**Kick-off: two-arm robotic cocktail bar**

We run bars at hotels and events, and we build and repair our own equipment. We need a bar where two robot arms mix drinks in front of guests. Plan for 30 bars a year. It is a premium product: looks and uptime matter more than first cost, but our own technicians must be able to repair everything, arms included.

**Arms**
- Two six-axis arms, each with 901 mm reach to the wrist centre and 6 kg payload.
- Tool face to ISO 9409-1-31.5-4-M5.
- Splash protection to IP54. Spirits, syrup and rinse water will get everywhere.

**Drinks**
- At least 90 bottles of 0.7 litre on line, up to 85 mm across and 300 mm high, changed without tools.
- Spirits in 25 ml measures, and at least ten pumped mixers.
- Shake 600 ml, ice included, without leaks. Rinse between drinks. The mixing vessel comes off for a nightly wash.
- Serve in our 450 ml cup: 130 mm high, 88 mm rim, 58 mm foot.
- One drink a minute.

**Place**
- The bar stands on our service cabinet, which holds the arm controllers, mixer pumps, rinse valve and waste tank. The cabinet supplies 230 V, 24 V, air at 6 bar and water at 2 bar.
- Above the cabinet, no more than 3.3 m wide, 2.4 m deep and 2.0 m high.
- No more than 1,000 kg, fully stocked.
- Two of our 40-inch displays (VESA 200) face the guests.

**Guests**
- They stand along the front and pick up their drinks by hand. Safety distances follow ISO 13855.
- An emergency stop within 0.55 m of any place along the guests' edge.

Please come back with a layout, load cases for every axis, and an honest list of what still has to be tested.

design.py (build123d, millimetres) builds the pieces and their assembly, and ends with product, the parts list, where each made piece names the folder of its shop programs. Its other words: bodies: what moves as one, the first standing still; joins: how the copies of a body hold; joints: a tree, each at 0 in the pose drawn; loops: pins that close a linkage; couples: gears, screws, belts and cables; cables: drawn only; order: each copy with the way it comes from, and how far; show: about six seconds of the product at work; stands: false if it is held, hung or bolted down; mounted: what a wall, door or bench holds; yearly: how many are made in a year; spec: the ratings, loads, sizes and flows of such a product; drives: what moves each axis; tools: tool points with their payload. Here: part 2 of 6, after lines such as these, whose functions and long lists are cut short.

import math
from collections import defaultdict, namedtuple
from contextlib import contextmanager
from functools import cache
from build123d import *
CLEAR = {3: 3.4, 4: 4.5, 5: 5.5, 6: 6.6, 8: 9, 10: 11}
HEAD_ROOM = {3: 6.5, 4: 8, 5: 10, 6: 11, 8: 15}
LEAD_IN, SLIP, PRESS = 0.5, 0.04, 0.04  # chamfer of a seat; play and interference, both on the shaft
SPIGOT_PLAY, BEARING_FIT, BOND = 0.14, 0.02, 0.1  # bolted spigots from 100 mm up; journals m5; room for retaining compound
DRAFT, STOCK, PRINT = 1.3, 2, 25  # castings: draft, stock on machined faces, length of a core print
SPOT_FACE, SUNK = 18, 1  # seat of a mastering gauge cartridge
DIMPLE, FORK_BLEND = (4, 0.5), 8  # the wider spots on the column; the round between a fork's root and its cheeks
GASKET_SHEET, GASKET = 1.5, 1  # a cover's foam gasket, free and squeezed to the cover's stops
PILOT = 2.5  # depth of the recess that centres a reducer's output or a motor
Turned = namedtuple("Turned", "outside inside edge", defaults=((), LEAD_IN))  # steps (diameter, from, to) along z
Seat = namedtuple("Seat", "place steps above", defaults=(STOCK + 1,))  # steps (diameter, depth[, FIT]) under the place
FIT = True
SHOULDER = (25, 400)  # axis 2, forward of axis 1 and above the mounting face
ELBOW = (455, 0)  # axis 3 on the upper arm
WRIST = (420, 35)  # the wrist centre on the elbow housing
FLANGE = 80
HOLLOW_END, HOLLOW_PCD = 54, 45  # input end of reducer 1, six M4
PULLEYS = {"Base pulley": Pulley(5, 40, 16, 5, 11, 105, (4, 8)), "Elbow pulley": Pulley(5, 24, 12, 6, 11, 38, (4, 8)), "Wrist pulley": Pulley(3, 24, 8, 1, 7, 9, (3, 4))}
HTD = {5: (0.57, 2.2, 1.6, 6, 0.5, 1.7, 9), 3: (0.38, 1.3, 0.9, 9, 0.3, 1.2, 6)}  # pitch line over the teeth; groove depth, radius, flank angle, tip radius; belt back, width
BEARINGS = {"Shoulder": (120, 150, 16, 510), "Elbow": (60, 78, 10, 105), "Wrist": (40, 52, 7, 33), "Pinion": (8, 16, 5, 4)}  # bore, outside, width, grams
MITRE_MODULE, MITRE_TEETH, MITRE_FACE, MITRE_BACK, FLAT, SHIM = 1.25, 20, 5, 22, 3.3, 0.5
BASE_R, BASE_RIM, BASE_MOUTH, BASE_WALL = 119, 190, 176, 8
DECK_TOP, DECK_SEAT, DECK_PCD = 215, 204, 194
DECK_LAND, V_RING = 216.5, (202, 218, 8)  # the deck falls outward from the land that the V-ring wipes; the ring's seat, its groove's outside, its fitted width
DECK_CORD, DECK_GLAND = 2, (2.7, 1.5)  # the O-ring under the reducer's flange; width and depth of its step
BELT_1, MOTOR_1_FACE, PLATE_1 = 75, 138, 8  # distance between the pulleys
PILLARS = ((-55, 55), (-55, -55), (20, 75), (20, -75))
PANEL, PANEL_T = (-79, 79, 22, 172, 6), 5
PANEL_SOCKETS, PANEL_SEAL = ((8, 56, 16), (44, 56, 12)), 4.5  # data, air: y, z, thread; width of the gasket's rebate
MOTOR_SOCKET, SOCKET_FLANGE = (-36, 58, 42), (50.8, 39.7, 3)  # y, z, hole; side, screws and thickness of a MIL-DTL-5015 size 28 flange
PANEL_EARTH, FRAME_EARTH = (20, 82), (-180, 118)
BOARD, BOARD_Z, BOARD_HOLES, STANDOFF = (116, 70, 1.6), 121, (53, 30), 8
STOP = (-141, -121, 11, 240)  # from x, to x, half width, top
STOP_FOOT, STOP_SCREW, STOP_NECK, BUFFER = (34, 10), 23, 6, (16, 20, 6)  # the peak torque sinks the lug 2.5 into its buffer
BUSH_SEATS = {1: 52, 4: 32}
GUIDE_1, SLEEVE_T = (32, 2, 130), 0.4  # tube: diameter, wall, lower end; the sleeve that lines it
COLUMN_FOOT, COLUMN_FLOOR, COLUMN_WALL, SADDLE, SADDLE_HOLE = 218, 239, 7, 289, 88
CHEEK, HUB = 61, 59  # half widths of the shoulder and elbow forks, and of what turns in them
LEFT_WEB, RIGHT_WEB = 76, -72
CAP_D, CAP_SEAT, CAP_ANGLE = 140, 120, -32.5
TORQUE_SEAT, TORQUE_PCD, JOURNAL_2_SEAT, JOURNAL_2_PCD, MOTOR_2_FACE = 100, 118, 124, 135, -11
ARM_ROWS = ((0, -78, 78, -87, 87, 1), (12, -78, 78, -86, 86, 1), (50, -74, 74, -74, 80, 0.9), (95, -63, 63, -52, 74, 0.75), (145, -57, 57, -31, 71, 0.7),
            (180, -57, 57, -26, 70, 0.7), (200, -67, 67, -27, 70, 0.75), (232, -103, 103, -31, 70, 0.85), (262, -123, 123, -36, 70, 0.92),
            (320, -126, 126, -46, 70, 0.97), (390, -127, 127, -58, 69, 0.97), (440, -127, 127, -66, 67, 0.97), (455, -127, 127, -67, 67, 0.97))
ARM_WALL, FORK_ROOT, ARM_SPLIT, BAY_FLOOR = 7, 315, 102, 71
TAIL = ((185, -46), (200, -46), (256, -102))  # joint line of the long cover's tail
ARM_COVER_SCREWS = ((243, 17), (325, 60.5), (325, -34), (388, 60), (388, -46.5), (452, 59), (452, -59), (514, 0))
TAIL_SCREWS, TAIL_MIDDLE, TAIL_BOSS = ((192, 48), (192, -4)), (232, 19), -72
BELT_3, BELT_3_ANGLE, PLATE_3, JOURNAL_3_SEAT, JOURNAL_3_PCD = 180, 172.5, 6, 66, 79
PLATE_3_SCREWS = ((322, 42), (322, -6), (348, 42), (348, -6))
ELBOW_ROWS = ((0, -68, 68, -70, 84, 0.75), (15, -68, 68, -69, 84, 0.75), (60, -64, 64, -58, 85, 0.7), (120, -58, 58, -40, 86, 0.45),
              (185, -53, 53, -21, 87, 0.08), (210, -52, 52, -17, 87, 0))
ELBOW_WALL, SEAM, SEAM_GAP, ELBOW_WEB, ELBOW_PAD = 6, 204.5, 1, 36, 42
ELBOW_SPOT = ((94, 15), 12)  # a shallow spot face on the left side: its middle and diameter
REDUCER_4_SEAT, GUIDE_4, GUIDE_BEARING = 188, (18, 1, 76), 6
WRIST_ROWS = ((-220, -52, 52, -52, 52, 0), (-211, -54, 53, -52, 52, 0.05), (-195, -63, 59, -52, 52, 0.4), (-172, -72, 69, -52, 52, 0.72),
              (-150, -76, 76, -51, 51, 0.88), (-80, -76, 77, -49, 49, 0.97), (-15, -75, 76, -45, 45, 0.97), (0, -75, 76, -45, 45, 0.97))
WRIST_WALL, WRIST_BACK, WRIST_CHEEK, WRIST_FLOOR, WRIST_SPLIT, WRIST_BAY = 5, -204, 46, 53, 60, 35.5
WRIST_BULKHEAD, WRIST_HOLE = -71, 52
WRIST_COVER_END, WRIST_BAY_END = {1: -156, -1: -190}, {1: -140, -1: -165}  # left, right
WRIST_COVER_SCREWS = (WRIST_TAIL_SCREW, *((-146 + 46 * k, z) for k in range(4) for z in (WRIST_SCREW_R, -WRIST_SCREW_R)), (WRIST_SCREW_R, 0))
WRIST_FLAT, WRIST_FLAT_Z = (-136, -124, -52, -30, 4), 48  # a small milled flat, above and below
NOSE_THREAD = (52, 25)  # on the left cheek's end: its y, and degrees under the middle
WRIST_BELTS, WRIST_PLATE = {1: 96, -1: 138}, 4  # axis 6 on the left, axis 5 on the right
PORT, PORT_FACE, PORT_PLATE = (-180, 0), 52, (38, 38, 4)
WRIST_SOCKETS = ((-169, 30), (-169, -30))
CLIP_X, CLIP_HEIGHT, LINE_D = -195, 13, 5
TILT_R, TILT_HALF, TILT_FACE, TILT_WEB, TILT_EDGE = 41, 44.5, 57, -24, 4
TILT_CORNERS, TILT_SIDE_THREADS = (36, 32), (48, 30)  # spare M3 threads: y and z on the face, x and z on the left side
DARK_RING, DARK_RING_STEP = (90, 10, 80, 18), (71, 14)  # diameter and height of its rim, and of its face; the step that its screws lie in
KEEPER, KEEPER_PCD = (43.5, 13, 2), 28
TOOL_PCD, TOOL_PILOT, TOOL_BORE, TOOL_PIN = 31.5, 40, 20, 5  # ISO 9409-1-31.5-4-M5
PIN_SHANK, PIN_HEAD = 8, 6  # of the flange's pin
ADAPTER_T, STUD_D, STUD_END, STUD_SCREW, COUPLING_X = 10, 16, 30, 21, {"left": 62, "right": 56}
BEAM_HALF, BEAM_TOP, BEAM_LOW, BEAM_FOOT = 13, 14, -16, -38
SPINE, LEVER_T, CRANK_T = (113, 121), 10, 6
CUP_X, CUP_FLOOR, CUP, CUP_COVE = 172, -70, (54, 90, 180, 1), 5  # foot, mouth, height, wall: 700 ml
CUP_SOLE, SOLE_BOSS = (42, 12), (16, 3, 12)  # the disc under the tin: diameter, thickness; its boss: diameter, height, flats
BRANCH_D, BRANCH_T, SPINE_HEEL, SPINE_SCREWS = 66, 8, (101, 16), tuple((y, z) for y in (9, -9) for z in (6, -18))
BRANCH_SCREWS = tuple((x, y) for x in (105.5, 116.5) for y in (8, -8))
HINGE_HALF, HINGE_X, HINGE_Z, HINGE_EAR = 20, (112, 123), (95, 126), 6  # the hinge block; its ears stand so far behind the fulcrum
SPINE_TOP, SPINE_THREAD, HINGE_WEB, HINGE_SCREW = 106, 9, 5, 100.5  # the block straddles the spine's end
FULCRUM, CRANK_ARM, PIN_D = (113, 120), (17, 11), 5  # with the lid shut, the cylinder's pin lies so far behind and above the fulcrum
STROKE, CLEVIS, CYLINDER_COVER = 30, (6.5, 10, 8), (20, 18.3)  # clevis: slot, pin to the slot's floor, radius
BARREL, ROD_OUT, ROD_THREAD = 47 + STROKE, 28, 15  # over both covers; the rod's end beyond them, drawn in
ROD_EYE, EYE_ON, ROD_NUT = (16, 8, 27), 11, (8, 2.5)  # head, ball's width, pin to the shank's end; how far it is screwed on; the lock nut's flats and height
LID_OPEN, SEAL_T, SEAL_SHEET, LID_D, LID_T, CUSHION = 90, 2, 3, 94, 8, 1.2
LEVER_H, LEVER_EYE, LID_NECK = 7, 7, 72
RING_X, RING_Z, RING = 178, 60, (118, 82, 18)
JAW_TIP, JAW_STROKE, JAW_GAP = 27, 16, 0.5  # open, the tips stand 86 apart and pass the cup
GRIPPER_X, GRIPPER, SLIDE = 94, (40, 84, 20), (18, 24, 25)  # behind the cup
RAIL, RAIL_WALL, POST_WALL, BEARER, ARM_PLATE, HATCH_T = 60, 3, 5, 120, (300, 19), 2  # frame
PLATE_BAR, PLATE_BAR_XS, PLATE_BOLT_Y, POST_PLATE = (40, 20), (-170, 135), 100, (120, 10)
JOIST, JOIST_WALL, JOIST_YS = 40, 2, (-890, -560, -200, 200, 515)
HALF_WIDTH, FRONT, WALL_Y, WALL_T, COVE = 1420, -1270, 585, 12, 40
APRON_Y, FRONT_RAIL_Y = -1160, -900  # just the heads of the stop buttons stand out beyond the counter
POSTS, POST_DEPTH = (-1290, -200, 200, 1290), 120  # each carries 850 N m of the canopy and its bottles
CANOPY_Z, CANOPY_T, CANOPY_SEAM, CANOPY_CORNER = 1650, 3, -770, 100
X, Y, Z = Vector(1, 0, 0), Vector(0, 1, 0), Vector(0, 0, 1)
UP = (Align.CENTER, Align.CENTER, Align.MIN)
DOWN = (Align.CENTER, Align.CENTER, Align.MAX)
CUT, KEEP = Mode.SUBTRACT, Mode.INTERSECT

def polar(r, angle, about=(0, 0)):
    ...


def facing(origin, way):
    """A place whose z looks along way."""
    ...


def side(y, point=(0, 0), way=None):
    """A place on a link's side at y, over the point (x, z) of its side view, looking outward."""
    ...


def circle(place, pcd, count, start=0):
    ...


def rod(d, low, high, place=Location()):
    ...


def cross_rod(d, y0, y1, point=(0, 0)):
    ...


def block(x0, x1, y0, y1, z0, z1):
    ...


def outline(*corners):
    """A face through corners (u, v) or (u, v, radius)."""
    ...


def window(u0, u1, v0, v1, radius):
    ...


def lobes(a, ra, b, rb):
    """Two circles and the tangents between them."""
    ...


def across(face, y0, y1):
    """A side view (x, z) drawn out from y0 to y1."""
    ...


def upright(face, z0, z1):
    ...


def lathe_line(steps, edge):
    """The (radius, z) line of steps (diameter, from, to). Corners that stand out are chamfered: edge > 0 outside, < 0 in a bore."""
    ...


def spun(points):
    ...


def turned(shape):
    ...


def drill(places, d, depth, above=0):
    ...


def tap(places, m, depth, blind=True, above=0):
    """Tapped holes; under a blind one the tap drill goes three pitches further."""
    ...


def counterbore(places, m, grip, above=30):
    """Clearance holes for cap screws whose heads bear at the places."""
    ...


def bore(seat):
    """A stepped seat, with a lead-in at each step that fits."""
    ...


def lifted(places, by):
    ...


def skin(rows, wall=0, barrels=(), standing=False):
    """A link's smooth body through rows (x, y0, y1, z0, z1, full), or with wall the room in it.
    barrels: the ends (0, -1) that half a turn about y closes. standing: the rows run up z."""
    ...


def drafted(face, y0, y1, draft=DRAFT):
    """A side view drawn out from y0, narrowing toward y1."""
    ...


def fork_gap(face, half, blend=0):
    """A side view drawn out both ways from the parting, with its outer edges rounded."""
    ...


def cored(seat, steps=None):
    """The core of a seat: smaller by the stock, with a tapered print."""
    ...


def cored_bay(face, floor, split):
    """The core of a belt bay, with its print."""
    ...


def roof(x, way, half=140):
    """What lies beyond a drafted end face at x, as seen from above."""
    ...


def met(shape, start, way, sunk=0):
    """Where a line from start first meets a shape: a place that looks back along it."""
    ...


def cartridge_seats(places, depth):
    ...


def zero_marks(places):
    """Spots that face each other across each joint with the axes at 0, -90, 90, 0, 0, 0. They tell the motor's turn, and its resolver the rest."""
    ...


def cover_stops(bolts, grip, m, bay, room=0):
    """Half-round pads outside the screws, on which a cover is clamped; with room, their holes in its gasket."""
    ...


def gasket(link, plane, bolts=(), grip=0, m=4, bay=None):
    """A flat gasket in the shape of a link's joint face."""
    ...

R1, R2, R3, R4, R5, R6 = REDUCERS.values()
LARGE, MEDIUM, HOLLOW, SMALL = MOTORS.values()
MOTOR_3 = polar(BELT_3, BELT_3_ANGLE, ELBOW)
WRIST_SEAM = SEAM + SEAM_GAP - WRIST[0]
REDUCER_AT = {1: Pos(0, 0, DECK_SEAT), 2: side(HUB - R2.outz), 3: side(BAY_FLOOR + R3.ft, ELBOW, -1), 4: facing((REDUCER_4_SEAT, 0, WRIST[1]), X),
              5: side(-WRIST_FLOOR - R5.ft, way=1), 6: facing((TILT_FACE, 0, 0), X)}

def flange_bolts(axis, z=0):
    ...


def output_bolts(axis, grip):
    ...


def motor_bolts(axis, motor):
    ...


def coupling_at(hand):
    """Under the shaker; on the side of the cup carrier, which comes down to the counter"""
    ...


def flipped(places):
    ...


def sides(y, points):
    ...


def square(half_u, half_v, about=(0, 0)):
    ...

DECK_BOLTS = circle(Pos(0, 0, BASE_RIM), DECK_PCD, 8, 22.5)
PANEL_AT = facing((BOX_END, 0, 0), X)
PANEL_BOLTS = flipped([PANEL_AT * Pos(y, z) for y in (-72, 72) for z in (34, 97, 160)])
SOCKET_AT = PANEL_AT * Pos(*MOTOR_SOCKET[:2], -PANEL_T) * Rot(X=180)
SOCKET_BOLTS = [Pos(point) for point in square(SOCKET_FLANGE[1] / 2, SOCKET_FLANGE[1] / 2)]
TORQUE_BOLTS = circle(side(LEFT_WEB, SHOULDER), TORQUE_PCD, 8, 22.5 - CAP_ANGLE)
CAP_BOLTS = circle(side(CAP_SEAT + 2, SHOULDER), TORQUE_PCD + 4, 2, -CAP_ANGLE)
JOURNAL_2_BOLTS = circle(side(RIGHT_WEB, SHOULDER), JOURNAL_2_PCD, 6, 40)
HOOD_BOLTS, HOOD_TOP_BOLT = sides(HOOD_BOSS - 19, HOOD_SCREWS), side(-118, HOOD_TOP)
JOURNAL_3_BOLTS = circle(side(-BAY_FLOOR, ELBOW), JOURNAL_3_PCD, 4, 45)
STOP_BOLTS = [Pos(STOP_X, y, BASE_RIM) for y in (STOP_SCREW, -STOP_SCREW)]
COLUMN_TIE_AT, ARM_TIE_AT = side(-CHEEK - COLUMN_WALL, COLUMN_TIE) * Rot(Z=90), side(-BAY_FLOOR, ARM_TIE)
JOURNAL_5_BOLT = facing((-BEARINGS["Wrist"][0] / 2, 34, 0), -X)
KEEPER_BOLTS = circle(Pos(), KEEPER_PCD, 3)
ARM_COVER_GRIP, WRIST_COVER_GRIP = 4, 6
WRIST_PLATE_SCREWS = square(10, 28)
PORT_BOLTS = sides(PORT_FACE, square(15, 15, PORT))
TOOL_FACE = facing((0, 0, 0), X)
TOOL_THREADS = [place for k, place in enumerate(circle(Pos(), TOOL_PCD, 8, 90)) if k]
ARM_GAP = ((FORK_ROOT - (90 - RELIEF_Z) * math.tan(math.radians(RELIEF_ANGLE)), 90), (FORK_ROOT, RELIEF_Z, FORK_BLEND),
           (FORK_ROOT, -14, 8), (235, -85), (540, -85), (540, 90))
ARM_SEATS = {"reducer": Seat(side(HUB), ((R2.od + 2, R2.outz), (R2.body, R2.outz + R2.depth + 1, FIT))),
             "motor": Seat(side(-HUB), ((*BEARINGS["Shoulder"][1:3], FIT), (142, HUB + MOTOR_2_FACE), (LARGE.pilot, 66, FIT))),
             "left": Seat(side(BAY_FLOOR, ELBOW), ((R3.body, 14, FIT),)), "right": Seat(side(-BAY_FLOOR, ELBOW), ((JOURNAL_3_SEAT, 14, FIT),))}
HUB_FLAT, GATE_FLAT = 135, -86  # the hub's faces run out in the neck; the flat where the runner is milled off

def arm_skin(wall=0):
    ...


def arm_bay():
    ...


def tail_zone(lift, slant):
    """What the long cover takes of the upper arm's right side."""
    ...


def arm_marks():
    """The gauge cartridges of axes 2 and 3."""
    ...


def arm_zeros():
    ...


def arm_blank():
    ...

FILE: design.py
@cache
def arm_core():
    neck, fork, gap = HUB - ARM_WALL, ARM_SPLIT - ARM_WALL, outline(*ARM_GAP)
    x, z, half = *MOTOR_3, MEDIUM.side / 2 + 2.5
    motor_way = window(x - half, x + half, z - half, z + half, 8)
    with BuildPart() as core:
        add(skin(ARM_ROWS, ARM_WALL))
        add(upright(outline((40, -neck), (165, -neck), (165, -fork), (305, -fork), (305, fork), (165, fork), (165, neck), (40, neck)), -100, 100), mode=KEEP)
        add([cross_rod(164, MOTOR_2_FACE - STOCK, 80), cross_rod(170, -40, -80)], mode=CUT)
        add(across(Face(gap.outer_wire().offset_2d(ARM_WALL)), -BAY_FLOOR + 3, BAY_FLOOR - 3), mode=CUT)
        add([block(165, TAIL[1][0], -32, -100, -100, 100), cross_rod(14, 86, 110, ARM_COVER_SCREWS[0])], mode=CUT)
        add(block(TAIL_MIDDLE[0] - 8, TAIL_MIDDLE[0] + 8, TAIL_BOSS + 10, -110, -100, 100), mode=CUT)  # bridge for the long cover's middle screw
        add(fork_gap(gap, CHEEK, FORK_BLEND))
        add([cored_bay(arm_bay(), s * BAY_FLOOR, s * ARM_SPLIT) for s in (1, -1)])
        add([across(motor_way, -HUB, BAY_FLOOR + PLATE_3 + 3), drafted(motor_way, -HUB, -ARM_SPLIT - PRINT / 2)])
        add([cored(ARM_SEATS[name]) for name in ("reducer", "left", "right")])
        add(cored(ARM_SEATS["motor"]))
    return core.part


@cache
def make_upper_arm():
    with BuildPart() as arm:
        add(arm_blank())
        add(arm_core(), mode=CUT)
        add([block(-100, HUB_FLAT, s * HUB, s * 100, -100, 100) for s in (1, -1)], mode=CUT)
        add([block(200, 540, ARM_SPLIT, 150, -100, 100), tail_zone(0, 0), block(-100, GATE_FLAT, -70, 70, -30, 30)], mode=CUT)
        add([across(arm_bay(), s * BAY_FLOOR, s * 110) for s in (1, -1)], mode=CUT)
        for seat in ARM_SEATS.values():
            bore(seat)
        tap(flange_bolts(2), R2.m, 15)
        tap(motor_bolts(2, LARGE), LARGE.m, 13, blind=False)
        tap(flipped(flange_bolts(3, R3.ft)), R3.m, 11, blind=False)
        tap([*JOURNAL_3_BOLTS, *sides(BAY_FLOOR, PLATE_3_SCREWS), ARM_TIE_AT], 4, 11, blind=False)
        tap(sides(ARM_SPLIT, ARM_COVER_SCREWS) + sides(-ARM_SPLIT, ARM_COVER_SCREWS[1:]), 4, 10)
        tap(sides(TAIL[0][1], TAIL_SCREWS), 4, 14, blind=False)
        drill([side(TAIL_BOSS, TAIL_MIDDLE)], 11, 0, 20)
        tap([side(TAIL_BOSS, TAIL_MIDDLE)], 4, 11, blind=False)
        cartridge_seats(arm_marks(), 17)
        zero_marks(arm_zeros())
    return arm.part


TAIL_BOLTS = sides(TAIL[0][1] - 8, TAIL_SCREWS)
TAIL_PLANE = Plane((*TAIL[1], 0), (1, -1, 0), (-1, -1, 0))


def arm_cover_bolts(hand):
    return sides(hand * (ARM_SPLIT + ARM_COVER_GRIP), ARM_COVER_SCREWS[hand < 0:])


def arm_cover_room(hand):
    return arm_skin(3) & across(Face(arm_bay().outer_wire().offset_2d(-1.5)), hand * 90, hand * 140)


def rim_notches(hand):
    """The screw pockets along a cover's edge are open outward."""
    rim = ARM_COVER_SCREWS[1:]
    ends = [(x, z + math.copysign(15, z)) if z else (x + 15, z) for x, z in rim]
    return [across(lobes(a, HEAD_ROOM[4] / 2, b, HEAD_ROOM[4] / 2 + 2), hand * (ARM_SPLIT + ARM_COVER_GRIP), hand * 140) for a, b in zip(rim, ends)]


def make_belt_cover():
    with BuildPart() as cover:
        add(arm_skin())
        add(across(outline((236, -62, 60), (540, -200), (540, 200), (236, 96, 60)), ARM_SPLIT + GASKET, 140), mode=KEEP)
        add(arm_cover_room(1), mode=CUT)
        add(cover_stops(arm_cover_bolts(1), ARM_COVER_GRIP, 4, arm_bay()))
        add(rim_notches(1), mode=CUT)
        counterbore(arm_cover_bolts(1)[:1], 4, ARM_COVER_GRIP)
        drill(arm_cover_bolts(1)[1:], CLEAR[4], ARM_COVER_GRIP + 1)
    return cover.part


def make_belt_cover_gasket():
    return gasket(make_upper_arm(), Plane(side(ARM_SPLIT)), arm_cover_bolts(1), ARM_COVER_GRIP, 4, arm_bay())


def make_cable_cover():
    with BuildPart() as cover:
        add(arm_skin())
        add(tail_zone(GASKET, 1.5), mode=KEEP)
        add(arm_cover_room(-1), mode=CUT)
        add(cross_rod(10, TAIL_BOSS, TAIL_BOSS - 18, TAIL_MIDDLE))
        add([cross_rod(9, TAIL[0][1], TAIL[0][1] - 2, point) for point in TAIL_SCREWS])
        add(cover_stops(arm_cover_bolts(-1), ARM_COVER_GRIP, 4, arm_bay()))
        add(rim_notches(-1), mode=CUT)
        drill(arm_cover_bolts(-1), CLEAR[4], ARM_COVER_GRIP + 1)
        counterbore(TAIL_BOLTS, 4, 8)
        counterbore([side(TAIL_BOSS - 22, TAIL_MIDDLE)], 4, 22)
    return cover.part


def make_cable_cover_gasket():
    return gasket(make_upper_arm(), Plane(side(-ARM_SPLIT)), arm_cover_bolts(-1), ARM_COVER_GRIP, 4, arm_bay())


def make_tail_gasket():
    """Closes the slope under the long cover's tail."""
    slope = TAIL_PLANE * window(0, math.dist(*TAIL[1:]), -100, 100, 1)
    with BuildPart() as seal:
        extrude((arm_skin() & slope).faces()[0], GASKET_SHEET, dir=TAIL_PLANE.z_dir)
        with BuildSketch(TAIL_PLANE):
            with Locations(((TAIL_MIDDLE[0] - TAIL[1][0]) * math.sqrt(2) + GASKET_SHEET / 2, TAIL_MIDDLE[1])):
                SlotOverall(16.5, 11)
        extrude(amount=GASKET_SHEET, mode=CUT)
    return seal.part


# ---------------------------------------------------------------- elbow housing
ELBOW_SEATS = {"left": Seat(side(HUB), ((R3.body + 3, HUB - ELBOW_WEB - 10 - PILOT), (R3.outd, HUB - ELBOW_WEB - 10, FIT))),
               "right": Seat(side(-HUB), ((*BEARINGS["Elbow"][1:3], FIT), (72, 20), (64, HUB + ELBOW_WEB))),
               "front": Seat(facing((SEAM, 0, WRIST[1]), X), ((R4.od + 2, SEAM - REDUCER_4_SEAT), (R4.body, 36, FIT)), 6)}
ELBOW_PAD_TOP = 88
ELBOW_PAD_HOLES = [Pos(ELBOW_PAD, y, ELBOW_PAD_TOP) for y in (-13, 13)]


def elbow_zeros():
    return [side(HUB, (71, 0)), met(skin(ELBOW_ROWS, 0, (0,)), (SEAM - 4, 0.01, 200), -Z)]


@cache
def elbow_blank():
    with BuildPart() as blank:
        add(skin(ELBOW_ROWS, 0, (0,)))
        add(block(-100, 220, -HUB - STOCK, HUB + STOCK, -100, 100), mode=KEEP)
        add(upright(roof(SEAM + STOCK + 1.5, 1), -100, 100), mode=CUT)
        add(upright(lobes((ELBOW_PAD, -13), 9, (ELBOW_PAD, 13), 9), ELBOW_PAD_TOP - 8, ELBOW_PAD_TOP + 1))
    return blank.part


@cache
def elbow_core():
    with BuildPart() as core:
        add(skin(ELBOW_ROWS, ELBOW_WALL, (0,)))
        add(block(-100, REDUCER_4_SEAT - 13, ELBOW_WALL - HUB, HUB - ELBOW_WALL, -100, 100), mode=KEEP)
        add([cross_rod(100, ELBOW_WEB - STOCK, HUB), cross_rod(92, 15 - HUB, -HUB)], mode=CUT)
        add([cored(ELBOW_SEATS["left"]), cored(ELBOW_SEATS["right"], ELBOW_SEATS["right"].steps[:2]), cored(ELBOW_SEATS["front"])])
    return core.part


def make_elbow_housing():
    with BuildPart() as housing:
        add(elbow_blank())
        add(elbow_core(), mode=CUT)
        add(block(-100, SEAM, -HUB, HUB, -100, ELBOW_PAD_TOP), mode=KEEP)
        for seat in ELBOW_SEATS.values():
            bore(seat)
        drill(output_bolts(3, 10), CLEAR[R3.om], 10)
        tap(flange_bolts(4), R4.m, 13, blind=False)
        tap(ELBOW_PAD_HOLES, 5, 12, blind=False)
        drill([side(HUB, ELBOW_SPOT[0])], ELBOW_SPOT[1], SUNK)
        zero_marks(elbow_zeros())
    return housing.part


# ---------------------------------------------------------------- wrist housing
WRIST_GAP = ((60, -64), (-97, -64), (-58, -12, 30), (-58, 12, 30), (-97, 64), (60, 64))
WRIST_SEATS = {"back": Seat(facing((WRIST_SEAM, 0, 0), -X), ((R4.outd, PILOT, FIT), (BUSH_SEATS[4], 16, FIT)), 6),
               1: Seat(side(WRIST_FLOOR), ((BEARINGS["Wrist"][1], 10, FIT),)), -1: Seat(side(-WRIST_FLOOR), ((R5.body, 10, FIT),))}


def wrist_skin(wall=0):
    return skin(WRIST_ROWS, wall, (-1,))


def wrist_bay(hand, less=0):
    end, half = WRIST_BAY_END[hand], WRIST_BAY - less
    return outline((end, -half, 8), (half, -half, half - 0.2), (half, half, half - 0.2), (end, half, 8))


def wrist_window(hand):
    half = SMALL.side / 2 + 2
    return window(-WRIST_BELTS[hand] - half, -WRIST_BELTS[hand] + half, -half, half, 6)


def port_window():
    return Pos(*PORT) * window(-12.5, 12.5, -12.5, 12.5, 5.5)


def wrist_plate_bolts(hand):
    return sides(hand * WRIST_FLOOR, [(x - WRIST_BELTS[hand], z) for x, z in WRIST_PLATE_SCREWS])


def wrist_trim(stock):
    """What the two covers and the port plate take of the wrist's sides."""
    return [block(-230, 60, WRIST_SPLIT + stock, 90, -60, 60), block(WRIST_COVER_END[-1], 60, -WRIST_SPLIT - stock, -90, -60, 60),
            upright(outline((-230, PORT_FACE + stock), (WRIST_COVER_END[1] - stock, PORT_FACE + stock), (WRIST_COVER_END[1], 90), (-230, 90)), -60, 60)]


@cache
def wrist_marks():
    """The gauge cartridge of axis 5, and the clip of the tool's line."""
    return met(wrist_skin(), (-96, 8, -100), Z, SUNK), met(wrist_skin(), (CLIP_X, 0.01, 100), -Z)


def nose_thread():
    way = X.rotate(Axis.Y, NOSE_THREAD[1])
    return met(wrist_skin(), Y * NOSE_THREAD[0] + way * 100, -way)


def wrist_zeros():
    return [met(wrist_skin(), (WRIST_SEAM + 4, 0.01, 100), -Z), met(wrist_skin(), (100, WRIST_CHEEK + 4, 0), -X)]


@cache
def wrist_blank():
    with BuildPart() as blank:
        add(wrist_skin())
        add(wrist_trim(STOCK), mode=CUT)
        add(upright(roof(WRIST_SEAM - STOCK - 1.5, -1), -100, 100), mode=CUT)
    return blank.part


@cache
def wrist_core():
    gap, half = outline(*WRIST_GAP), WRIST_FLOOR - 8
    with BuildPart() as core:
        add(skin(WRIST_ROWS, WRIST_WALL))
        add(block(WRIST_BACK + STOCK, WRIST_BULKHEAD, -half, half, -60, 60), mode=KEEP)
        add(across(Face(gap.outer_wire().offset_2d(WRIST_WALL)), -60, 60), mode=CUT)
        add([fork_gap(gap, WRIST_CHEEK, FORK_BLEND), rod(WRIST_HOLE, -80, -50, TOOL_FACE), cored(WRIST_SEATS["back"], WRIST_SEATS["back"].steps[1:])])
        for hand in (1, -1):
            add([cored_bay(wrist_bay(hand), hand * WRIST_FLOOR, hand * WRIST_SPLIT), cored(WRIST_SEATS[hand]), across(wrist_window(hand), 0, hand * WRIST_SPLIT)])
    return core.part


@cache
def make_wrist_housing():
    with BuildPart() as housing:
        add(wrist_blank())
        add(wrist_core(), mode=CUT)
        add(wrist_trim(0) + [block(-230, WRIST_SEAM, -90, 90, -60, 60)], mode=CUT)
        for hand in (1, -1):
            add(across(wrist_bay(hand), hand * WRIST_FLOOR, hand * 70), mode=CUT)
            tap(lifted(wrist_cover_bolts(hand), -WRIST_COVER_GRIP), 3, 7.5)
            tap(wrist_plate_bolts(hand), 3, 8, blind=False)
        for seat in WRIST_SEATS.values():
            bore(seat)
        add([rod(R4.opcd + 8, WRIST_BACK, WRIST_BACK + 4, TOOL_FACE), across(port_window(), 40, 60)], mode=CUT)
        drill(output_bolts(4, 8), CLEAR[R4.om], 8)
        tap(flipped(flange_bolts(5, R5.ft)) + PORT_BOLTS, 3, 8, blind=False)
        tap(sides(PORT_FACE, WRIST_SOCKETS), 12, 9, blind=False)
        cartridge_seats(wrist_marks()[:1], 8)
        tap(wrist_marks()[1:], 5, 8, blind=False, above=2)
        tap([nose_thread()], 5, 4, above=2)
        add([upright(window(*WRIST_FLAT), way * WRIST_FLAT_Z, way * 60) for way in (1, -1)], mode=CUT)
        zero_marks(wrist_zeros())
    return housing.part


def wrist_cover_bolts(hand):
    return sides(hand * (WRIST_SPLIT + WRIST_COVER_GRIP), WRIST_COVER_SCREWS[hand > 0:])


def wrist_cover(hand):
    with BuildPart() as cover:
        add(wrist_skin())
        add(block(WRIST_COVER_END[hand] + 0.6, 60, hand * (WRIST_SPLIT + GASKET), hand * 90, -60, 60), mode=KEEP)
        add(wrist_skin(2.5) & across(wrist_bay(hand, 1), hand * 50, hand * 90), mode=CUT)
        add(cover_stops(wrist_cover_bolts(hand), WRIST_COVER_GRIP, 3, wrist_bay(hand)))
        counterbore(wrist_cover_bolts(hand), 3, WRIST_COVER_GRIP)
    return cover.part


def make_left_wrist_cover():
    return wrist_cover(1)


def make_right_wrist_cover():
    return wrist_cover(-1)


def make_left_wrist_gasket():
    return gasket(make_wrist_housing(), Plane(side(WRIST_SPLIT)), wrist_cover_bolts(1), WRIST_COVER_GRIP, 3, wrist_bay(1))


def make_right_wrist_gasket():
    return gasket(make_wrist_housing(), Plane(side(-WRIST_SPLIT)), wrist_cover_bolts(-1), WRIST_COVER_GRIP, 3, wrist_bay(-1))


TILT_SEATS = {"left": Seat(side(TILT_HALF), ((BEARINGS["Wrist"][0], TILT_HALF - TILT_WEB, FIT),), 0),
              "right": Seat(side(-TILT_HALF), ((R5.body + 2, TILT_HALF + TILT_WEB - 6 - PILOT), (R5.outd, TILT_HALF + TILT_WEB - 6, FIT)), 0),
              "front": Seat(REDUCER_AT[6], ((R6.body, R6.depth + 0.5, FIT), (32, TILT_FACE - 6)), 0)}
TILT_ZERO, RING_ZERO, STOP_ZERO = side(TILT_HALF, (49, 0)), Pos(*polar((DARK_RING[2] + DARK_RING_STEP[0]) / 4, 105), DARK_RING[3]), Pos(STOP[1] - 4, 0, STOP[3])
TILT_FACE_SPARES = [facing((TILT_FACE, y, z), X) for y, z in square(*TILT_CORNERS)]
TILT_SIDE_SPARES = sides(TILT_HALF, square(*TILT_SIDE_THREADS)[2:])


def tilt_outline():
    return outline((TILT_FACE, -TILT_R), (TILT_FACE, TILT_R), (-TILT_R, TILT_R, TILT_R - 0.5), (-TILT_R, -TILT_R, TILT_R - 0.5))


def make_tilt_body():
    with BuildPart() as body:
        add(across(tilt_outline(), -TILT_HALF, TILT_HALF))
        fillet(body.edges().filter_by(lambda e: abs(e.center().Y) > 1 and e.center().X < TILT_FACE - 1), TILT_EDGE)
        for seat in TILT_SEATS.values():
            bore(seat)
        drill(output_bolts(5, 6), CLEAR[R5.om], 6)
        tap(flange_bolts(6), R6.m, 9)
        tap(TILT_FACE_SPARES + TILT_SIDE_SPARES, 3, 4.5)
        counterbore(lifted([JOURNAL_5_BOLT], 14), 4, 14)
        zero_marks([TILT_ZERO])
    return body.part


def sleeve(outside, inside, length):
    return Turned(((outside, 0, length),), ((inside, 0, length),), 0.2)


GLAND_FLOOR = DECK_SEAT - DECK_GLAND[1]
DECK = Turned(((BASE_MOUTH - SPIGOT_PLAY, BASE_RIM - 3, BASE_RIM), (2 * BASE_R, BASE_RIM, DECK_TOP)),
              ((R1.body, BASE_RIM - 3, GLAND_FLOOR), (R1.body + 2 * DECK_GLAND[0], GLAND_FLOOR, DECK_SEAT), (R1.od + 2, DECK_SEAT, DECK_LAND)))
DECK_LINE = lathe_line(DECK.outside, DECK.edge)[:-2] + [(BASE_R, DECK_TOP), (V_RING[1] / 2, DECK_LAND)]
PILLAR = sleeve(14, CLEAR[6], BASE_RIM - 3 - MOTOR_1_FACE - PLATE_1)
RING_TEETH = PULLEYS["Base pulley"]
RING_PULLEY_D = RING_TEETH.pitch * RING_TEETH.teeth / math.pi - 2 * HTD[RING_TEETH.pitch][0]
RING_PULLEY = Turned(((56, -13, -10), (RING_PULLEY_D, -10, 2.5)), ((R1.bore, -13, 0), (HOLLOW_END, 0, 2.5)), 0.3)
BASE_BUSH = Turned(((BUSH_SEATS[1] + 2 * PRESS, -8, 0), (60, 0, 4)), ((GUIDE_1[0] + BOND, -8, 2), (GUIDE_1[0] - 2 * GUIDE_1[1], 2, 4)))
WRIST_BUSH = Turned(((BUSH_SEATS[4] + 2 * PRESS, -7, 0), (35, 0, 3)), ((GUIDE_4[0] + BOND, -7, 1), (GUIDE_4[0] - 2 * GUIDE_4[1], 1, 3)), 0.3)
TORQUE_FLANGE = Turned(((TORQUE_SEAT - SPIGOT_PLAY, HUB - PILOT, LEFT_WEB), (132, LEFT_WEB, LEFT_WEB + 10)), ((R2.outd, HUB - PILOT, HUB), (42, HUB, HUB + 10), (80, HUB + 10, LEFT_WEB + 10)))
# On axes 2 and 3 the reducer's crossed roller alone locates the link. The bearing opposite floats: its inner ring slides on a greased g6 journal,
# whose shoulder stands clear of it by three times the 0.3 that the fork's sizes stray.
FLOAT, SLIDING_FIT = 1, 0.03
SHOULDER_JOURNAL = Turned(((120 - SLIDING_FIT, HUB - 16, HUB + FLOAT), (JOURNAL_2_SEAT - SPIGOT_PLAY, HUB + FLOAT, -RIGHT_WEB), (144, -RIGHT_WEB, 6 - RIGHT_WEB)), ((112, HUB - 16, 6 - RIGHT_WEB),))
ELBOW_JOURNAL = Turned(((60 - SLIDING_FIT, HUB - 10, HUB + FLOAT), (JOURNAL_3_SEAT - SLIP, HUB + FLOAT, BAY_FLOOR), (90, BAY_FLOOR, BAY_FLOOR + 5)), ((50, HUB - 10, BAY_FLOOR + 5),))
WRIST_JOURNAL = Turned(((40 - SLIP, 24, TILT_HALF), (43.5, TILT_HALF, WRIST_CHEEK), (40 + BEARING_FIT, WRIST_CHEEK, WRIST_FLOOR)), ((13, 24, 26), (16, 26, WRIST_FLOOR)), 0.3)
WRIST_PULLEY_Y = WRIST_SPLIT + 1
PINION_SHAFT = Turned(((8, 9, MITRE_BACK + SHIM), (10.5, MITRE_BACK + SHIM, 26), (8, 26, WRIST_PULLEY_Y + 10)), (), 0.3)
BEARING_SPACER, PULLEY_SPACER = sleeve(15.9, 13, WRIST_FLOOR - 36), sleeve(10.5, 8.1, WRIST_PULLEY_Y - WRIST_FLOOR)
FLANGE_SEAT = TILT_FACE + R6.outz - FLANGE
FLANGE_ZERO = Pos(*polar(26, 105), FLANGE_SEAT + 4)
TOOL_FLANGE = Turned(((57, FLANGE_SEAT - PILOT, FLANGE_SEAT + 4), (TOOL_PILOT, FLANGE_SEAT + 4, 0)), ((R6.outd, FLANGE_SEAT - PILOT, FLANGE_SEAT), (TOOL_BORE, FLANGE_SEAT, 0)), 0.3)
WRIST_RING = Turned((), ((R6.od + 0.3, 0.3, R6.ft), (R6.body + 0.1, R6.ft, DARK_RING_STEP[1]), (*DARK_RING_STEP, DARK_RING[3])), 0.3)
WRIST_RING_LINE = [(DARK_RING[0] / 2 - 1, 0.3), (DARK_RING[0] / 2, 1.3), (DARK_RING[0] / 2, DARK_RING[1]), (DARK_RING[2] / 2, DARK_RING[3])]
TOOL_ADAPTER = Turned(((TOOL_BORE - SLIP, -4, 0), (50, 0, ADAPTER_T), (STUD_D - SLIP, ADAPTER_T, STUD_END)))
ADAPTER_BOLTS, STUD_THREAD = lifted(TOOL_THREADS[::2], 4), facing((0, STUD_D / 2, STUD_SCREW), Y)


def make_base_deck():
    with BuildPart() as deck:
        add(spun(DECK_LINE + lathe_line(DECK.inside, -DECK.edge)[::-1]))
        counterbore(lifted(DECK_BOLTS, 15), 8, 15)
        tap(flange_bolts(1), R1.m, 18, blind=False)
        tap([facing((x, y, BASE_RIM - 3), -Z) for x, y in PILLARS], 6, 12.5)
    return deck.part


def make_pillar():
    with BuildPart() as pillar:
        add(turned(PILLAR))
    return pillar.part


def tooth_gap(pitch, teeth):
    """An ISO 13050 H groove, along x: a round bottom, flared flanks, and tips rounded to clear the belt's root fillets."""
    over, depth, bottom, flank, tip, *_ = HTD[pitch]
    outside = pitch * teeth / math.pi / 2 - over
    centre = outside - depth + bottom
    with BuildSketch() as wheel:
        Circle(outside + 0.02)
        add(lobes((centre, 0), bottom, (centre + pitch, 0), bottom + pitch * math.sin(math.radians(flank))), mode=CUT)
        fillet(wheel.vertices().group_by(Axis.X)[-1], tip)
    with BuildSketch() as gap:
        with Locations((outside, 0)):
            Rectangle(pitch, 0.92 * pitch)
        add(wheel.sketch, mode=CUT)
    return gap.face()


def grooves(pitch, teeth, low, high):
    gap = upright(tooth_gap(pitch, teeth), low, high)
    return [Rot(Z=360 * k / teeth) * gap for k in range(teeth)]


def make_ring_pulley():
    with BuildPart() as pulley:
        add(turned(RING_PULLEY))
        add(grooves(RING_TEETH.pitch, RING_TEETH.teeth, -11, 3), mode=CUT)
        drill(circle(Pos(), HOLLOW_PCD, 6), CLEAR[4], 13)
    return pulley.part


def make_base_guide_bush():
    with BuildPart() as bush:
        add(turned(BASE_BUSH))
    return bush.part


def make_wrist_guide_bush():
    with BuildPart() as bush:
        add(turned(WRIST_BUSH))
    return bush.part


def pipe(d, wall, length):
    with BuildPart() as tube:
        Cylinder(d / 2, length, align=DOWN)
        Hole(d / 2 - wall)
    return tube.part


BASE_TUBE = (*GUIDE_1[:2], COLUMN_FLOOR + 2 - GUIDE_1[2])
WRIST_TUBE = (*GUIDE_4[:2], WRIST[0] + WRIST_BACK + 1 - GUIDE_4[2])
# Sleeves line every bore that the loom passes: bore, from, to
GROMMETS = {"Base grommet": (GUIDE_1[0] - 2 * GUIDE_1[1], -BASE_TUBE[2], 2), "Shoulder grommet": SHOULDER_JOURNAL.inside[0],
            "Elbow grommet": ELBOW_JOURNAL.inside[0], "Wrist grommet": (GUIDE_4[0] - 2 * GUIDE_4[1], -WRIST_TUBE[2], 2)}


def make_base_guide_tube():
    return pipe(*BASE_TUBE)


def make_wrist_guide_tube():
    return pipe(*WRIST_TUBE)


def in_piece(own, places):
    return [own.inverse() * place for place in places]


def make_torque_flange():
    own = side(0, SHOULDER, 1)
    with BuildPart() as flange:
        add(turned(TORQUE_FLANGE))
        drill(in_piece(own, output_bolts(2, 10)), CLEAR[R2.om], 10)
        drill(in_piece(own, TORQUE_BOLTS), CLEAR[6], 0, 10)
        tap(in_piece(own, CAP_BOLTS), 4, CAP_SEAT + 2 - LEFT_WEB, blind=False)
    return flange.part


def make_shoulder_journal():
    own = side(0, SHOULDER, -1)
    with BuildPart() as journal:
        add(turned(SHOULDER_JOURNAL))
        drill(in_piece(own, JOURNAL_2_BOLTS), CLEAR[4], 0, 6)
        tap(in_piece(own, [HOOD_TOP_BOLT]), 4, 47, blind=False)
    return journal.part


def make_elbow_journal():
    with BuildPart() as journal:
        add(turned(ELBOW_JOURNAL))
        drill(in_piece(side(0, ELBOW, -1), JOURNAL_3_BOLTS), CLEAR[4], 0, 5)
    return journal.part


def make_wrist_journal():
    with BuildPart() as journal:
        add(turned(WRIST_JOURNAL))
        tap(lifted(KEEPER_BOLTS, WRIST_FLOOR), 3, 6)
        tap(in_piece(side(0, way=1), [JOURNAL_5_BOLT]), 4, 7)
    return journal.part


def make_bearing_keeper():
    """Holds the wrist bearing on its journal, and the pinion's bearings in it against the gears' thrust."""
    with BuildPart() as keeper:
        Cylinder(KEEPER[0] / 2, KEEPER[2], align=UP)
        Hole(KEEPER[1] / 2)
        drill(KEEPER_BOLTS, CLEAR[3], 0, KEEPER[2])
    return keeper.part


PINION_KEY = Pos(2.8, 0, WRIST_PULLEY_Y + 5) * Rot(Y=90)  # DIN 6885 A 2 x 2 x 8


def make_pinion_shaft():
    with BuildPart() as shaft:
        add(turned(PINION_SHAFT))
        add(PINION_KEY * make_key(), mode=CUT)
        add(block(FLAT, 5, -4, 4, 8, MITRE_BACK - 1), mode=CUT)  # flat for the gear's set screw
    return shaft.part


def make_bearing_spacer():
    with BuildPart() as spacer:
        add(turned(BEARING_SPACER))
    return spacer.part


def make_pulley_spacer():
    with BuildPart() as spacer:
        add(turned(PULLEY_SPACER))
    return spacer.part


def make_wrist_ring():
    with BuildPart() as ring:
        add(spun(WRIST_RING_LINE + lathe_line(WRIST_RING.inside, -WRIST_RING.edge)[::-1]))
        drill(circle(Pos(0, 0, DARK_RING_STEP[1]), R6.pcd, R6.n), CLEAR[R6.m], DARK_RING_STEP[1])
        zero_marks([RING_ZERO])
    return ring.part


def make_tool_flange():
    with BuildPart() as flange:
        add(turned(TOOL_FLANGE))
        drill(circle(Pos(0, 0, FLANGE_SEAT + 4), R6.opcd, R6.on), CLEAR[R6.om], 4)
        tap(TOOL_THREADS, 5, -FLANGE_SEAT, blind=False)
        drill([Pos(0, TOOL_PCD / 2)], TOOL_PIN, -FLANGE_SEAT)
        zero_marks([FLANGE_ZERO])
    return flange.part

# ---------------------------------------------------------------- plates, stop and board
def motor_plate(face, thickness, motor, slots, m):
    """A plate about a motor's axis, with slots along x to tension the belt."""
    with BuildPart() as plate:
        with BuildSketch():
            add(face)
            Circle(motor.pilot / 2 + 0.15, mode=CUT)
            with Locations(*slots):
                SlotCenterToCenter(2, CLEAR[m], mode=CUT)
        extrude(amount=thickness)
        tap(circle(Pos(0, 0, thickness), motor.pcd, 4, 45), motor.m, thickness, blind=False)
    return plate.part


def make_base_motor_plate():
    face = outline((-44, -44, 8), (10, -68, 20), (108, -92, 12), (108, -40, 8), (54, -24, 14), (54, 24, 14), (108, 40, 8), (108, 92, 12), (10, 68, 20), (-44, 44, 8))
    return motor_plate(face, PLATE_1, LARGE, [(x + BELT_1, y) for x, y in PILLARS], 6)


def make_elbow_motor_plate():
    face = outline((-30.5, -30, 8), (20, -30), (30, -38), (80, -38, 6), (80, 29.5, 6), (-30.5, 29.5, 8))
    return motor_plate(face, PLATE_3, MEDIUM, [(x - MOTOR_3[0], z - MOTOR_3[1]) for x, z in PLATE_3_SCREWS], 4)


def make_wrist_motor_plate():
    return motor_plate(window(-21, 21, -33.5, 33.5, 5), WRIST_PLATE, SMALL, WRIST_PLATE_SCREWS, 3)


BOARD_POSTS = [PANEL_AT * Pos(*point) for point in square(*BOARD_HOLES, (0, BOARD_Z))]


def make_connector_plate():
    with BuildPart() as plate:
        extrude(window(*PANEL), -PANEL_T)
        drill(in_piece(PANEL_AT, PANEL_BOLTS), CLEAR[4], 0, PANEL_T)
        tap(in_piece(PANEL_AT, BOARD_POSTS + [SOCKET_AT * place for place in SOCKET_BOLTS]), 3, PANEL_T, blind=False)
        drill([Pos(MOTOR_SOCKET[:2])], MOTOR_SOCKET[2], PANEL_T)
        for y, z, m in (*PANEL_SOCKETS, (*PANEL_EARTH, 5)):
            tap([Pos(y, z)], m, PANEL_T, blind=False)
    return plate.part


def make_resolver_board():
    with BuildPart() as board:
        Box(*BOARD, align=UP)
        with Locations(*square(*BOARD_HOLES)):
            Hole(1.6)
    return board.part


def make_stop_block():
    (foot, sole), half, deck, top = STOP_FOOT, STOP[2], DECK_TOP - BASE_RIM, STOP[3] - BASE_RIM
    flank = [(foot, 0), (foot, sole, 2), (half, sole, 3), (half, deck), (STOP_NECK, deck, 2.5), (STOP_NECK, top, 1.5)]
    with BuildPart() as stop:
        extrude(Plane((STOP[0], 0, BASE_RIM), Y, X) * outline(*flank, *((-u, *rest) for u, *rest in flank[::-1])), STOP[1] - STOP[0])
        drill(STOP_BOLTS, CLEAR[8], 0, sole)
        zero_marks([STOP_ZERO])
    return stop.part


def make_stop_buffer():
    with BuildPart() as buffer:
        with BuildSketch():
            RectangleRounded(*BUFFER[:2], 2)
        extrude(amount=BUFFER[2])
    return buffer.part


# ---------------------------------------------------------------- shaker and cup carrier
RIM = CUP_FLOOR + CUP[2]
ROD_END = CLEVIS[1] + BARREL + ROD_OUT
CYLINDER_LENGTH = ROD_END - EYE_ON + ROD_EYE[2]  # pin to pin, drawn in
CRANK = (FULCRUM[0] - CRANK_ARM[0], FULCRUM[1] + CRANK_ARM[1])  # the cylinder's pin on the lever, lid shut
ROD_PIN = (FULCRUM[0] - CRANK_ARM[1], FULCRUM[1] - CRANK_ARM[0] - CYLINDER_LENGTH)  # plumb under it with the lid open
THROW = math.dist(CRANK, ROD_PIN) - CYLINDER_LENGTH  # the lid is shut with 1.9 of the stroke to spare, so that the piston's whole force reaches the seal
ROD_FORK, FORK_BACK, ROD_WELL = ROD_EYE[1] + 0.2, ROD_PIN[0] - ROD_EYE[0] / 2 - 1, (13, 34)  # in the beam: the eye's fork, and room for its shank and nut to swing
BRANCH_TOP = CUP_FLOOR - CUP_SOLE[1]
BRANCH_BOLTS, SPINE_BOLTS = [facing((x, y, BRANCH_TOP), -Z) for x, y in BRANCH_SCREWS], [facing((SPINE[0], y, z), X) for y, z in SPINE_SCREWS]
HINGE_BOLTS = [side(y, (sum(SPINE) / 2, HINGE_SCREW)) for y in (BEAM_HALF, -BEAM_HALF)]
LEVER_Z = RIM + SEAL_T + LID_T + CUSHION
SOLE = Turned(((SOLE_BOSS[0], -SOLE_BOSS[1], 0), (CUP_SOLE[0], 0, CUP_SOLE[1])))
LID = Turned(((LID_NECK + 2, -6, 0), (LID_D, 0, LID_T)), (), 0.3)
LID_FLOAT = LEVER_H + 2 * CUSHION
LID_BUSH = Turned(((6, 0, LID_FLOAT), (10, LID_FLOAT, 12)), ((4.2, 0, 12),), 0.2)
LID_GROOVES = (11, 20, 29)  # drip ridges stand between them
GRIPPER_AT = Pos(GRIPPER_X, 0, RING_Z - SLIDE[2])
GRIPPER_BOLTS = [Pos(x, 0) for x in (-15.5, 15.5)]
GRIPPER_PORTS = [facing((-GRIPPER[0] / 2, y, GRIPPER[2] / 2), -X) * Rot(Z=75) for y in (-24, -36)]
JAW_BOLTS = [Pos(x, SLIDE[1] / 2, SLIDE[2]) for x in (-4.5, 4.5)]


def make_tool_adapter():
    with BuildPart() as adapter:
        add(turned(TOOL_ADAPTER))
        counterbore(ADAPTER_BOLTS, 5, 4, ADAPTER_T - 4)
        drill([facing((0, TOOL_PCD / 2, 0), -Z)], TOOL_PIN, PIN_HEAD + LEAD_IN)  # blind, so that the pin can never drop into a drink
        tap([STUD_THREAD], 5, STUD_D, blind=False)
    return adapter.part


STUD_SEAT = Seat(facing((ADAPTER_T, 0, 0), -X), ((STUD_D, STUD_END + 1 - ADAPTER_T, FIT),), 0)


def tool_socket(hand):
    """The end of a tool that goes on the adapter's stud, and the thread for its line."""
    bore(STUD_SEAT)
    drill([facing((STUD_SCREW, 0, BEAM_LOW), -Z)], CLEAR[5], 12)
    tap([coupling_at(hand)], 8, 9)


def beam_outline():
    return outline((ADAPTER_T, BEAM_LOW), (78, BEAM_LOW, 6), (78, BEAM_FOOT), (SPINE[0], BEAM_FOOT), (SPINE[0], BEAM_TOP), (ADAPTER_T, BEAM_TOP))


def make_shaker_beam():
    with BuildPart() as beam:
        add(across(beam_outline(), -BEAM_HALF, BEAM_HALF))
        tool_socket("left")
        add(block(FORK_BACK, SPINE[0], -ROD_FORK / 2, ROD_FORK / 2, BEAM_FOOT, BEAM_TOP), mode=CUT)
        drill([Pos(ROD_PIN[0], 0, BEAM_TOP)], *ROD_WELL)
        drill([side(BEAM_HALF, ROD_PIN)], PIN_D, 2 * BEAM_HALF)
        tap(SPINE_BOLTS, 4, 7.5)
    return beam.part


def spine_outline():
    heel, instep = SPINE_HEEL[0], BRANCH_TOP + SPINE_HEEL[1]
    return outline((heel, BRANCH_TOP), (SPINE[1], BRANCH_TOP), (SPINE[1], SPINE_TOP), (SPINE[0], SPINE_TOP), (SPINE[0], instep, 8), (heel, instep, 3))


def make_shaker_spine():
    with BuildPart() as spine:
        add(across(spine_outline(), -BEAM_HALF, BEAM_HALF))
        drill(SPINE_BOLTS, CLEAR[4], 0, SPINE[1] - SPINE[0])
        tap(BRANCH_BOLTS + HINGE_BOLTS, 4, SPINE_THREAD)
    return spine.part


def hinge_slots():
    """Seen along x: for the spine below, and for the lever above."""
    spans = ((BEAM_HALF + 0.05, HINGE_Z[0] - 9, SPINE_TOP), (LEVER_T / 2 + 0.1, SPINE_TOP + HINGE_WEB, HINGE_Z[1] + 9))
    return [block(HINGE_X[0] - 20, HINGE_X[1] + 10, -half, half, low, high) for half, low, high in spans]


def make_hinge_block():
    (back, front), (low, top), ear = HINGE_X, HINGE_Z, FULCRUM[0] - HINGE_EAR
    with BuildPart() as hinge:
        add(across(outline((back, low, 1), (front, low, 1), (front, top, 6), (ear, top, 5), (ear, FULCRUM[1] - 4, 5), (back, FULCRUM[1] - 10, 6)), -HINGE_HALF, HINGE_HALF))
        add(hinge_slots(), mode=CUT)
        drill([side(HINGE_HALF, FULCRUM)], PIN_D, 2 * HINGE_HALF)
        drill(HINGE_BOLTS, CLEAR[4], 0, HINGE_HALF - BEAM_HALF)
    return hinge.part


def sole_slot():
    u, v = SOLE_BOSS[0] / 2 + 0.05, SOLE_BOSS[2] / 2 + 0.1
    return Pos(CUP_X, 0) * window(-u, u, -v, v, 3.5)


def make_shaker_branch():
    with BuildPart() as branch:
        with BuildSketch(Plane.XY.offset(BRANCH_TOP)) as plan:
            add(window(SPINE_HEEL[0], CUP_X, -BEAM_HALF, BEAM_HALF, 2))
            with Locations((CUP_X, 0)):
                Circle(BRANCH_D / 2)
            fillet(plan.vertices().filter_by(lambda v: 130 < v.X < CUP_X), 12)
        extrude(amount=-BRANCH_T)
        add(upright(sole_slot(), BRANCH_TOP - SOLE_BOSS[1] - LEAD_IN, BRANCH_TOP), mode=CUT)
        drill(BRANCH_BOLTS, CLEAR[4], 0, BRANCH_T)
        drill([Pos(CUP_X, 0, BRANCH_TOP)], CLEAR[6], BRANCH_T)
    return branch.part


def lever_outline():
    (x, z), (a, b), top = FULCRUM, CRANK, LEVER_Z + LEVER_H
    return outline((x - 5.5, z - 6, 5), (x + 6, z - 6, 5), (x + 6, LEVER_Z, 2), (CUP_X + 8, LEVER_Z, 2), (CUP_X + 8, top, 3), (x + 12, top, 20), (a + 6, b + 6, 10),
                   (a - 6, b + 6, 5), (a - 6, b - 6, 5), (x - 5.5, b - 6, 2))


def crank_flat():
    """Where the lever is thinned to go into the cylinder's clevis."""
    a, b = CRANK
    return window(a - 12, a + CLEVIS[2] + 0.8, b - 12, b + 12, 1)


def make_lid_lever():
    with BuildPart() as lever:
        add(across(lever_outline(), -LEVER_T / 2, LEVER_T / 2))
        add([across(crank_flat(), s * CRANK_T / 2, s * LEVER_T) for s in (1, -1)], mode=CUT)
        drill(sides(LEVER_T / 2, (FULCRUM, CRANK)), LEVER_EYE, LEVER_T)
        drill([Pos(CUP_X, 0, LEVER_Z + LEVER_H)], CLEAR[6], LEVER_H)
    return lever.part


def make_shaker_cup():
    """A seamless tin, with nothing through its floor."""
    foot, mouth, height, wall = CUP[0] / 2, CUP[1] / 2, *CUP[2:]
    inner = foot - wall + wall * (mouth - foot) / height
    with BuildPart() as cup:
        add(spun([(0, 0), (foot, 0, CUP_COVE + wall), (mouth, height), (mouth - wall, height), (inner, wall, CUP_COVE), (0, wall)]))
    return cup.part


def sole_flats():
    return [window(-11, 11, s * SOLE_BOSS[2] / 2, s * 14, 1) for s in (1, -1)]


def make_cup_sole():
    """Brazed under the tin. The flats of its boss keep it from turning in the branch, so one key takes the tin off for the nightly wash."""
    with BuildPart() as sole:
        add(turned(SOLE))
        add([upright(flat, -SOLE_BOSS[1], 0) for flat in sole_flats()], mode=CUT)
        tap([Pos(0, 0, CUP_SOLE[1])], 6, CUP_SOLE[1] + SOLE_BOSS[1], blind=False)
    return sole.part


def make_lid():
    with BuildPart() as lid:
        add(turned(LID))
        with BuildSketch():  # the seal's groove
            Circle(LID_D / 2)
            Circle(LID_NECK / 2, mode=CUT)
        extrude(amount=-SEAL_SHEET, mode=CUT)
        with BuildSketch(Plane.XY.offset(LID.outside[0][1])):
            for radius in LID_GROOVES[::-1]:
                Circle(radius + 3)
                Circle(radius - 3, mode=CUT)
        extrude(amount=2, mode=CUT)
        tap([Pos(0, 0, LID_T)], 4, 9.5)
    return lid.part


def make_lid_bush():
    """The lid's screw clamps it solid; the lever floats on it between two O-rings."""
    with BuildPart() as bush:
        add(turned(LID_BUSH))
    return bush.part


def make_lid_seal():
    with BuildPart() as seal:
        Cylinder(LID_D / 2, SEAL_SHEET, align=DOWN)  # the lid's 34 N squeeze it by a third on the rim
        Hole(LID_NECK / 2 - 0.4)  # stretched into its groove
    return seal.part


def strut_outline():
    back, front, top = GRIPPER_X - GRIPPER[0] / 2 - 2, GRIPPER_X + GRIPPER[0] / 2, GRIPPER_AT.position.Z
    return outline((ADAPTER_T, BEAM_LOW), (58, BEAM_LOW, 8), (front, BEAM_TOP, 6), (front, top), (back, top, 3), (back - top + BEAM_TOP, BEAM_TOP, 12), (ADAPTER_T, BEAM_TOP))


def make_carrier_strut():
    with BuildPart() as strut:
        add(across(strut_outline(), -BEAM_HALF, BEAM_HALF))
        tool_socket("right")
        tap([GRIPPER_AT * place for place in GRIPPER_BOLTS], 4, 12)
    return strut.part


def make_cup_jaw():
    """Half of the ring that the cup hangs in by its rim. Turned over, it is the other half."""
    outer, heel = RING[0] / 2, GRIPPER_X - RING_X
    with BuildPart() as jaw:
        with BuildSketch() as plan:
            Circle(outer)
            add(window(heel - SLIDE[0] / 2, 0, -SLIDE[1], SLIDE[1], 3))
            Circle(RING[1] / 2, mode=CUT)
            add(outline((2 * heel, JAW_GAP / 2), (0, JAW_GAP / 2), (0, JAW_TIP), (outer, JAW_TIP), (outer, 2 * outer), (2 * heel, 2 * outer)), mode=KEEP)
            fillet(plan.vertices().filter_by(lambda v: v.X > 0), 2)
            fillet(plan.vertices().sort_by_distance((-outer, SLIDE[1], 0))[0], 8)
        extrude(amount=RING[2] / 2, both=True)
        drill([Pos(heel, 0) * place for place in JAW_BOLTS], CLEAR[4], SLIDE[2] + RING[2])
    return jaw.part


# ---------------------------------------------------------------- station
WALL_BACK = WALL_Y + WALL_T
FRAME_BACK, POST_Y, COUNTER_BACK = WALL_BACK + POST_DEPTH, WALL_BACK + POST_DEPTH / 2, WALL_Y - COVE - 10
RAIL_YS = (-ARM_PLATE[0] / 2, ARM_PLATE[0] / 2, FRAME_BACK - RAIL / 2, FRONT_RAIL_Y)
CANOPY_TOP = CANOPY_Z + CANOPY_T
POST_Z, POST_TOP = RAIL + BEARER + 2 * POST_PLATE[1], CANOPY_TOP - 2 * POST_PLATE[1]


def box_tube(width, height, length, plane, wall=RAIL_WALL):
    with BuildPart() as tube:
        with BuildSketch(plane):
            RectangleRounded(width, height, 2 * wall)
            RectangleRounded(width - 2 * wall, height - 2 * wall, wall, mode=CUT)
        extrude(amount=length)
    return tube.part


def make_frame_rail():
    return box_tube(RAIL, RAIL, 2 * HALF_WIDTH, Plane.YZ.offset(-HALF_WIDTH))


def make_bearer():
    return box_tube(RAIL, BEARER, FRAME_BACK - APRON_Y - RAIL / 2, Plane.XZ)


def make_joist():
    return box_tube(JOIST, JOIST, POST_SPAN - RAIL, Plane.YZ.offset((RAIL - POST_SPAN) / 2), JOIST_WALL)
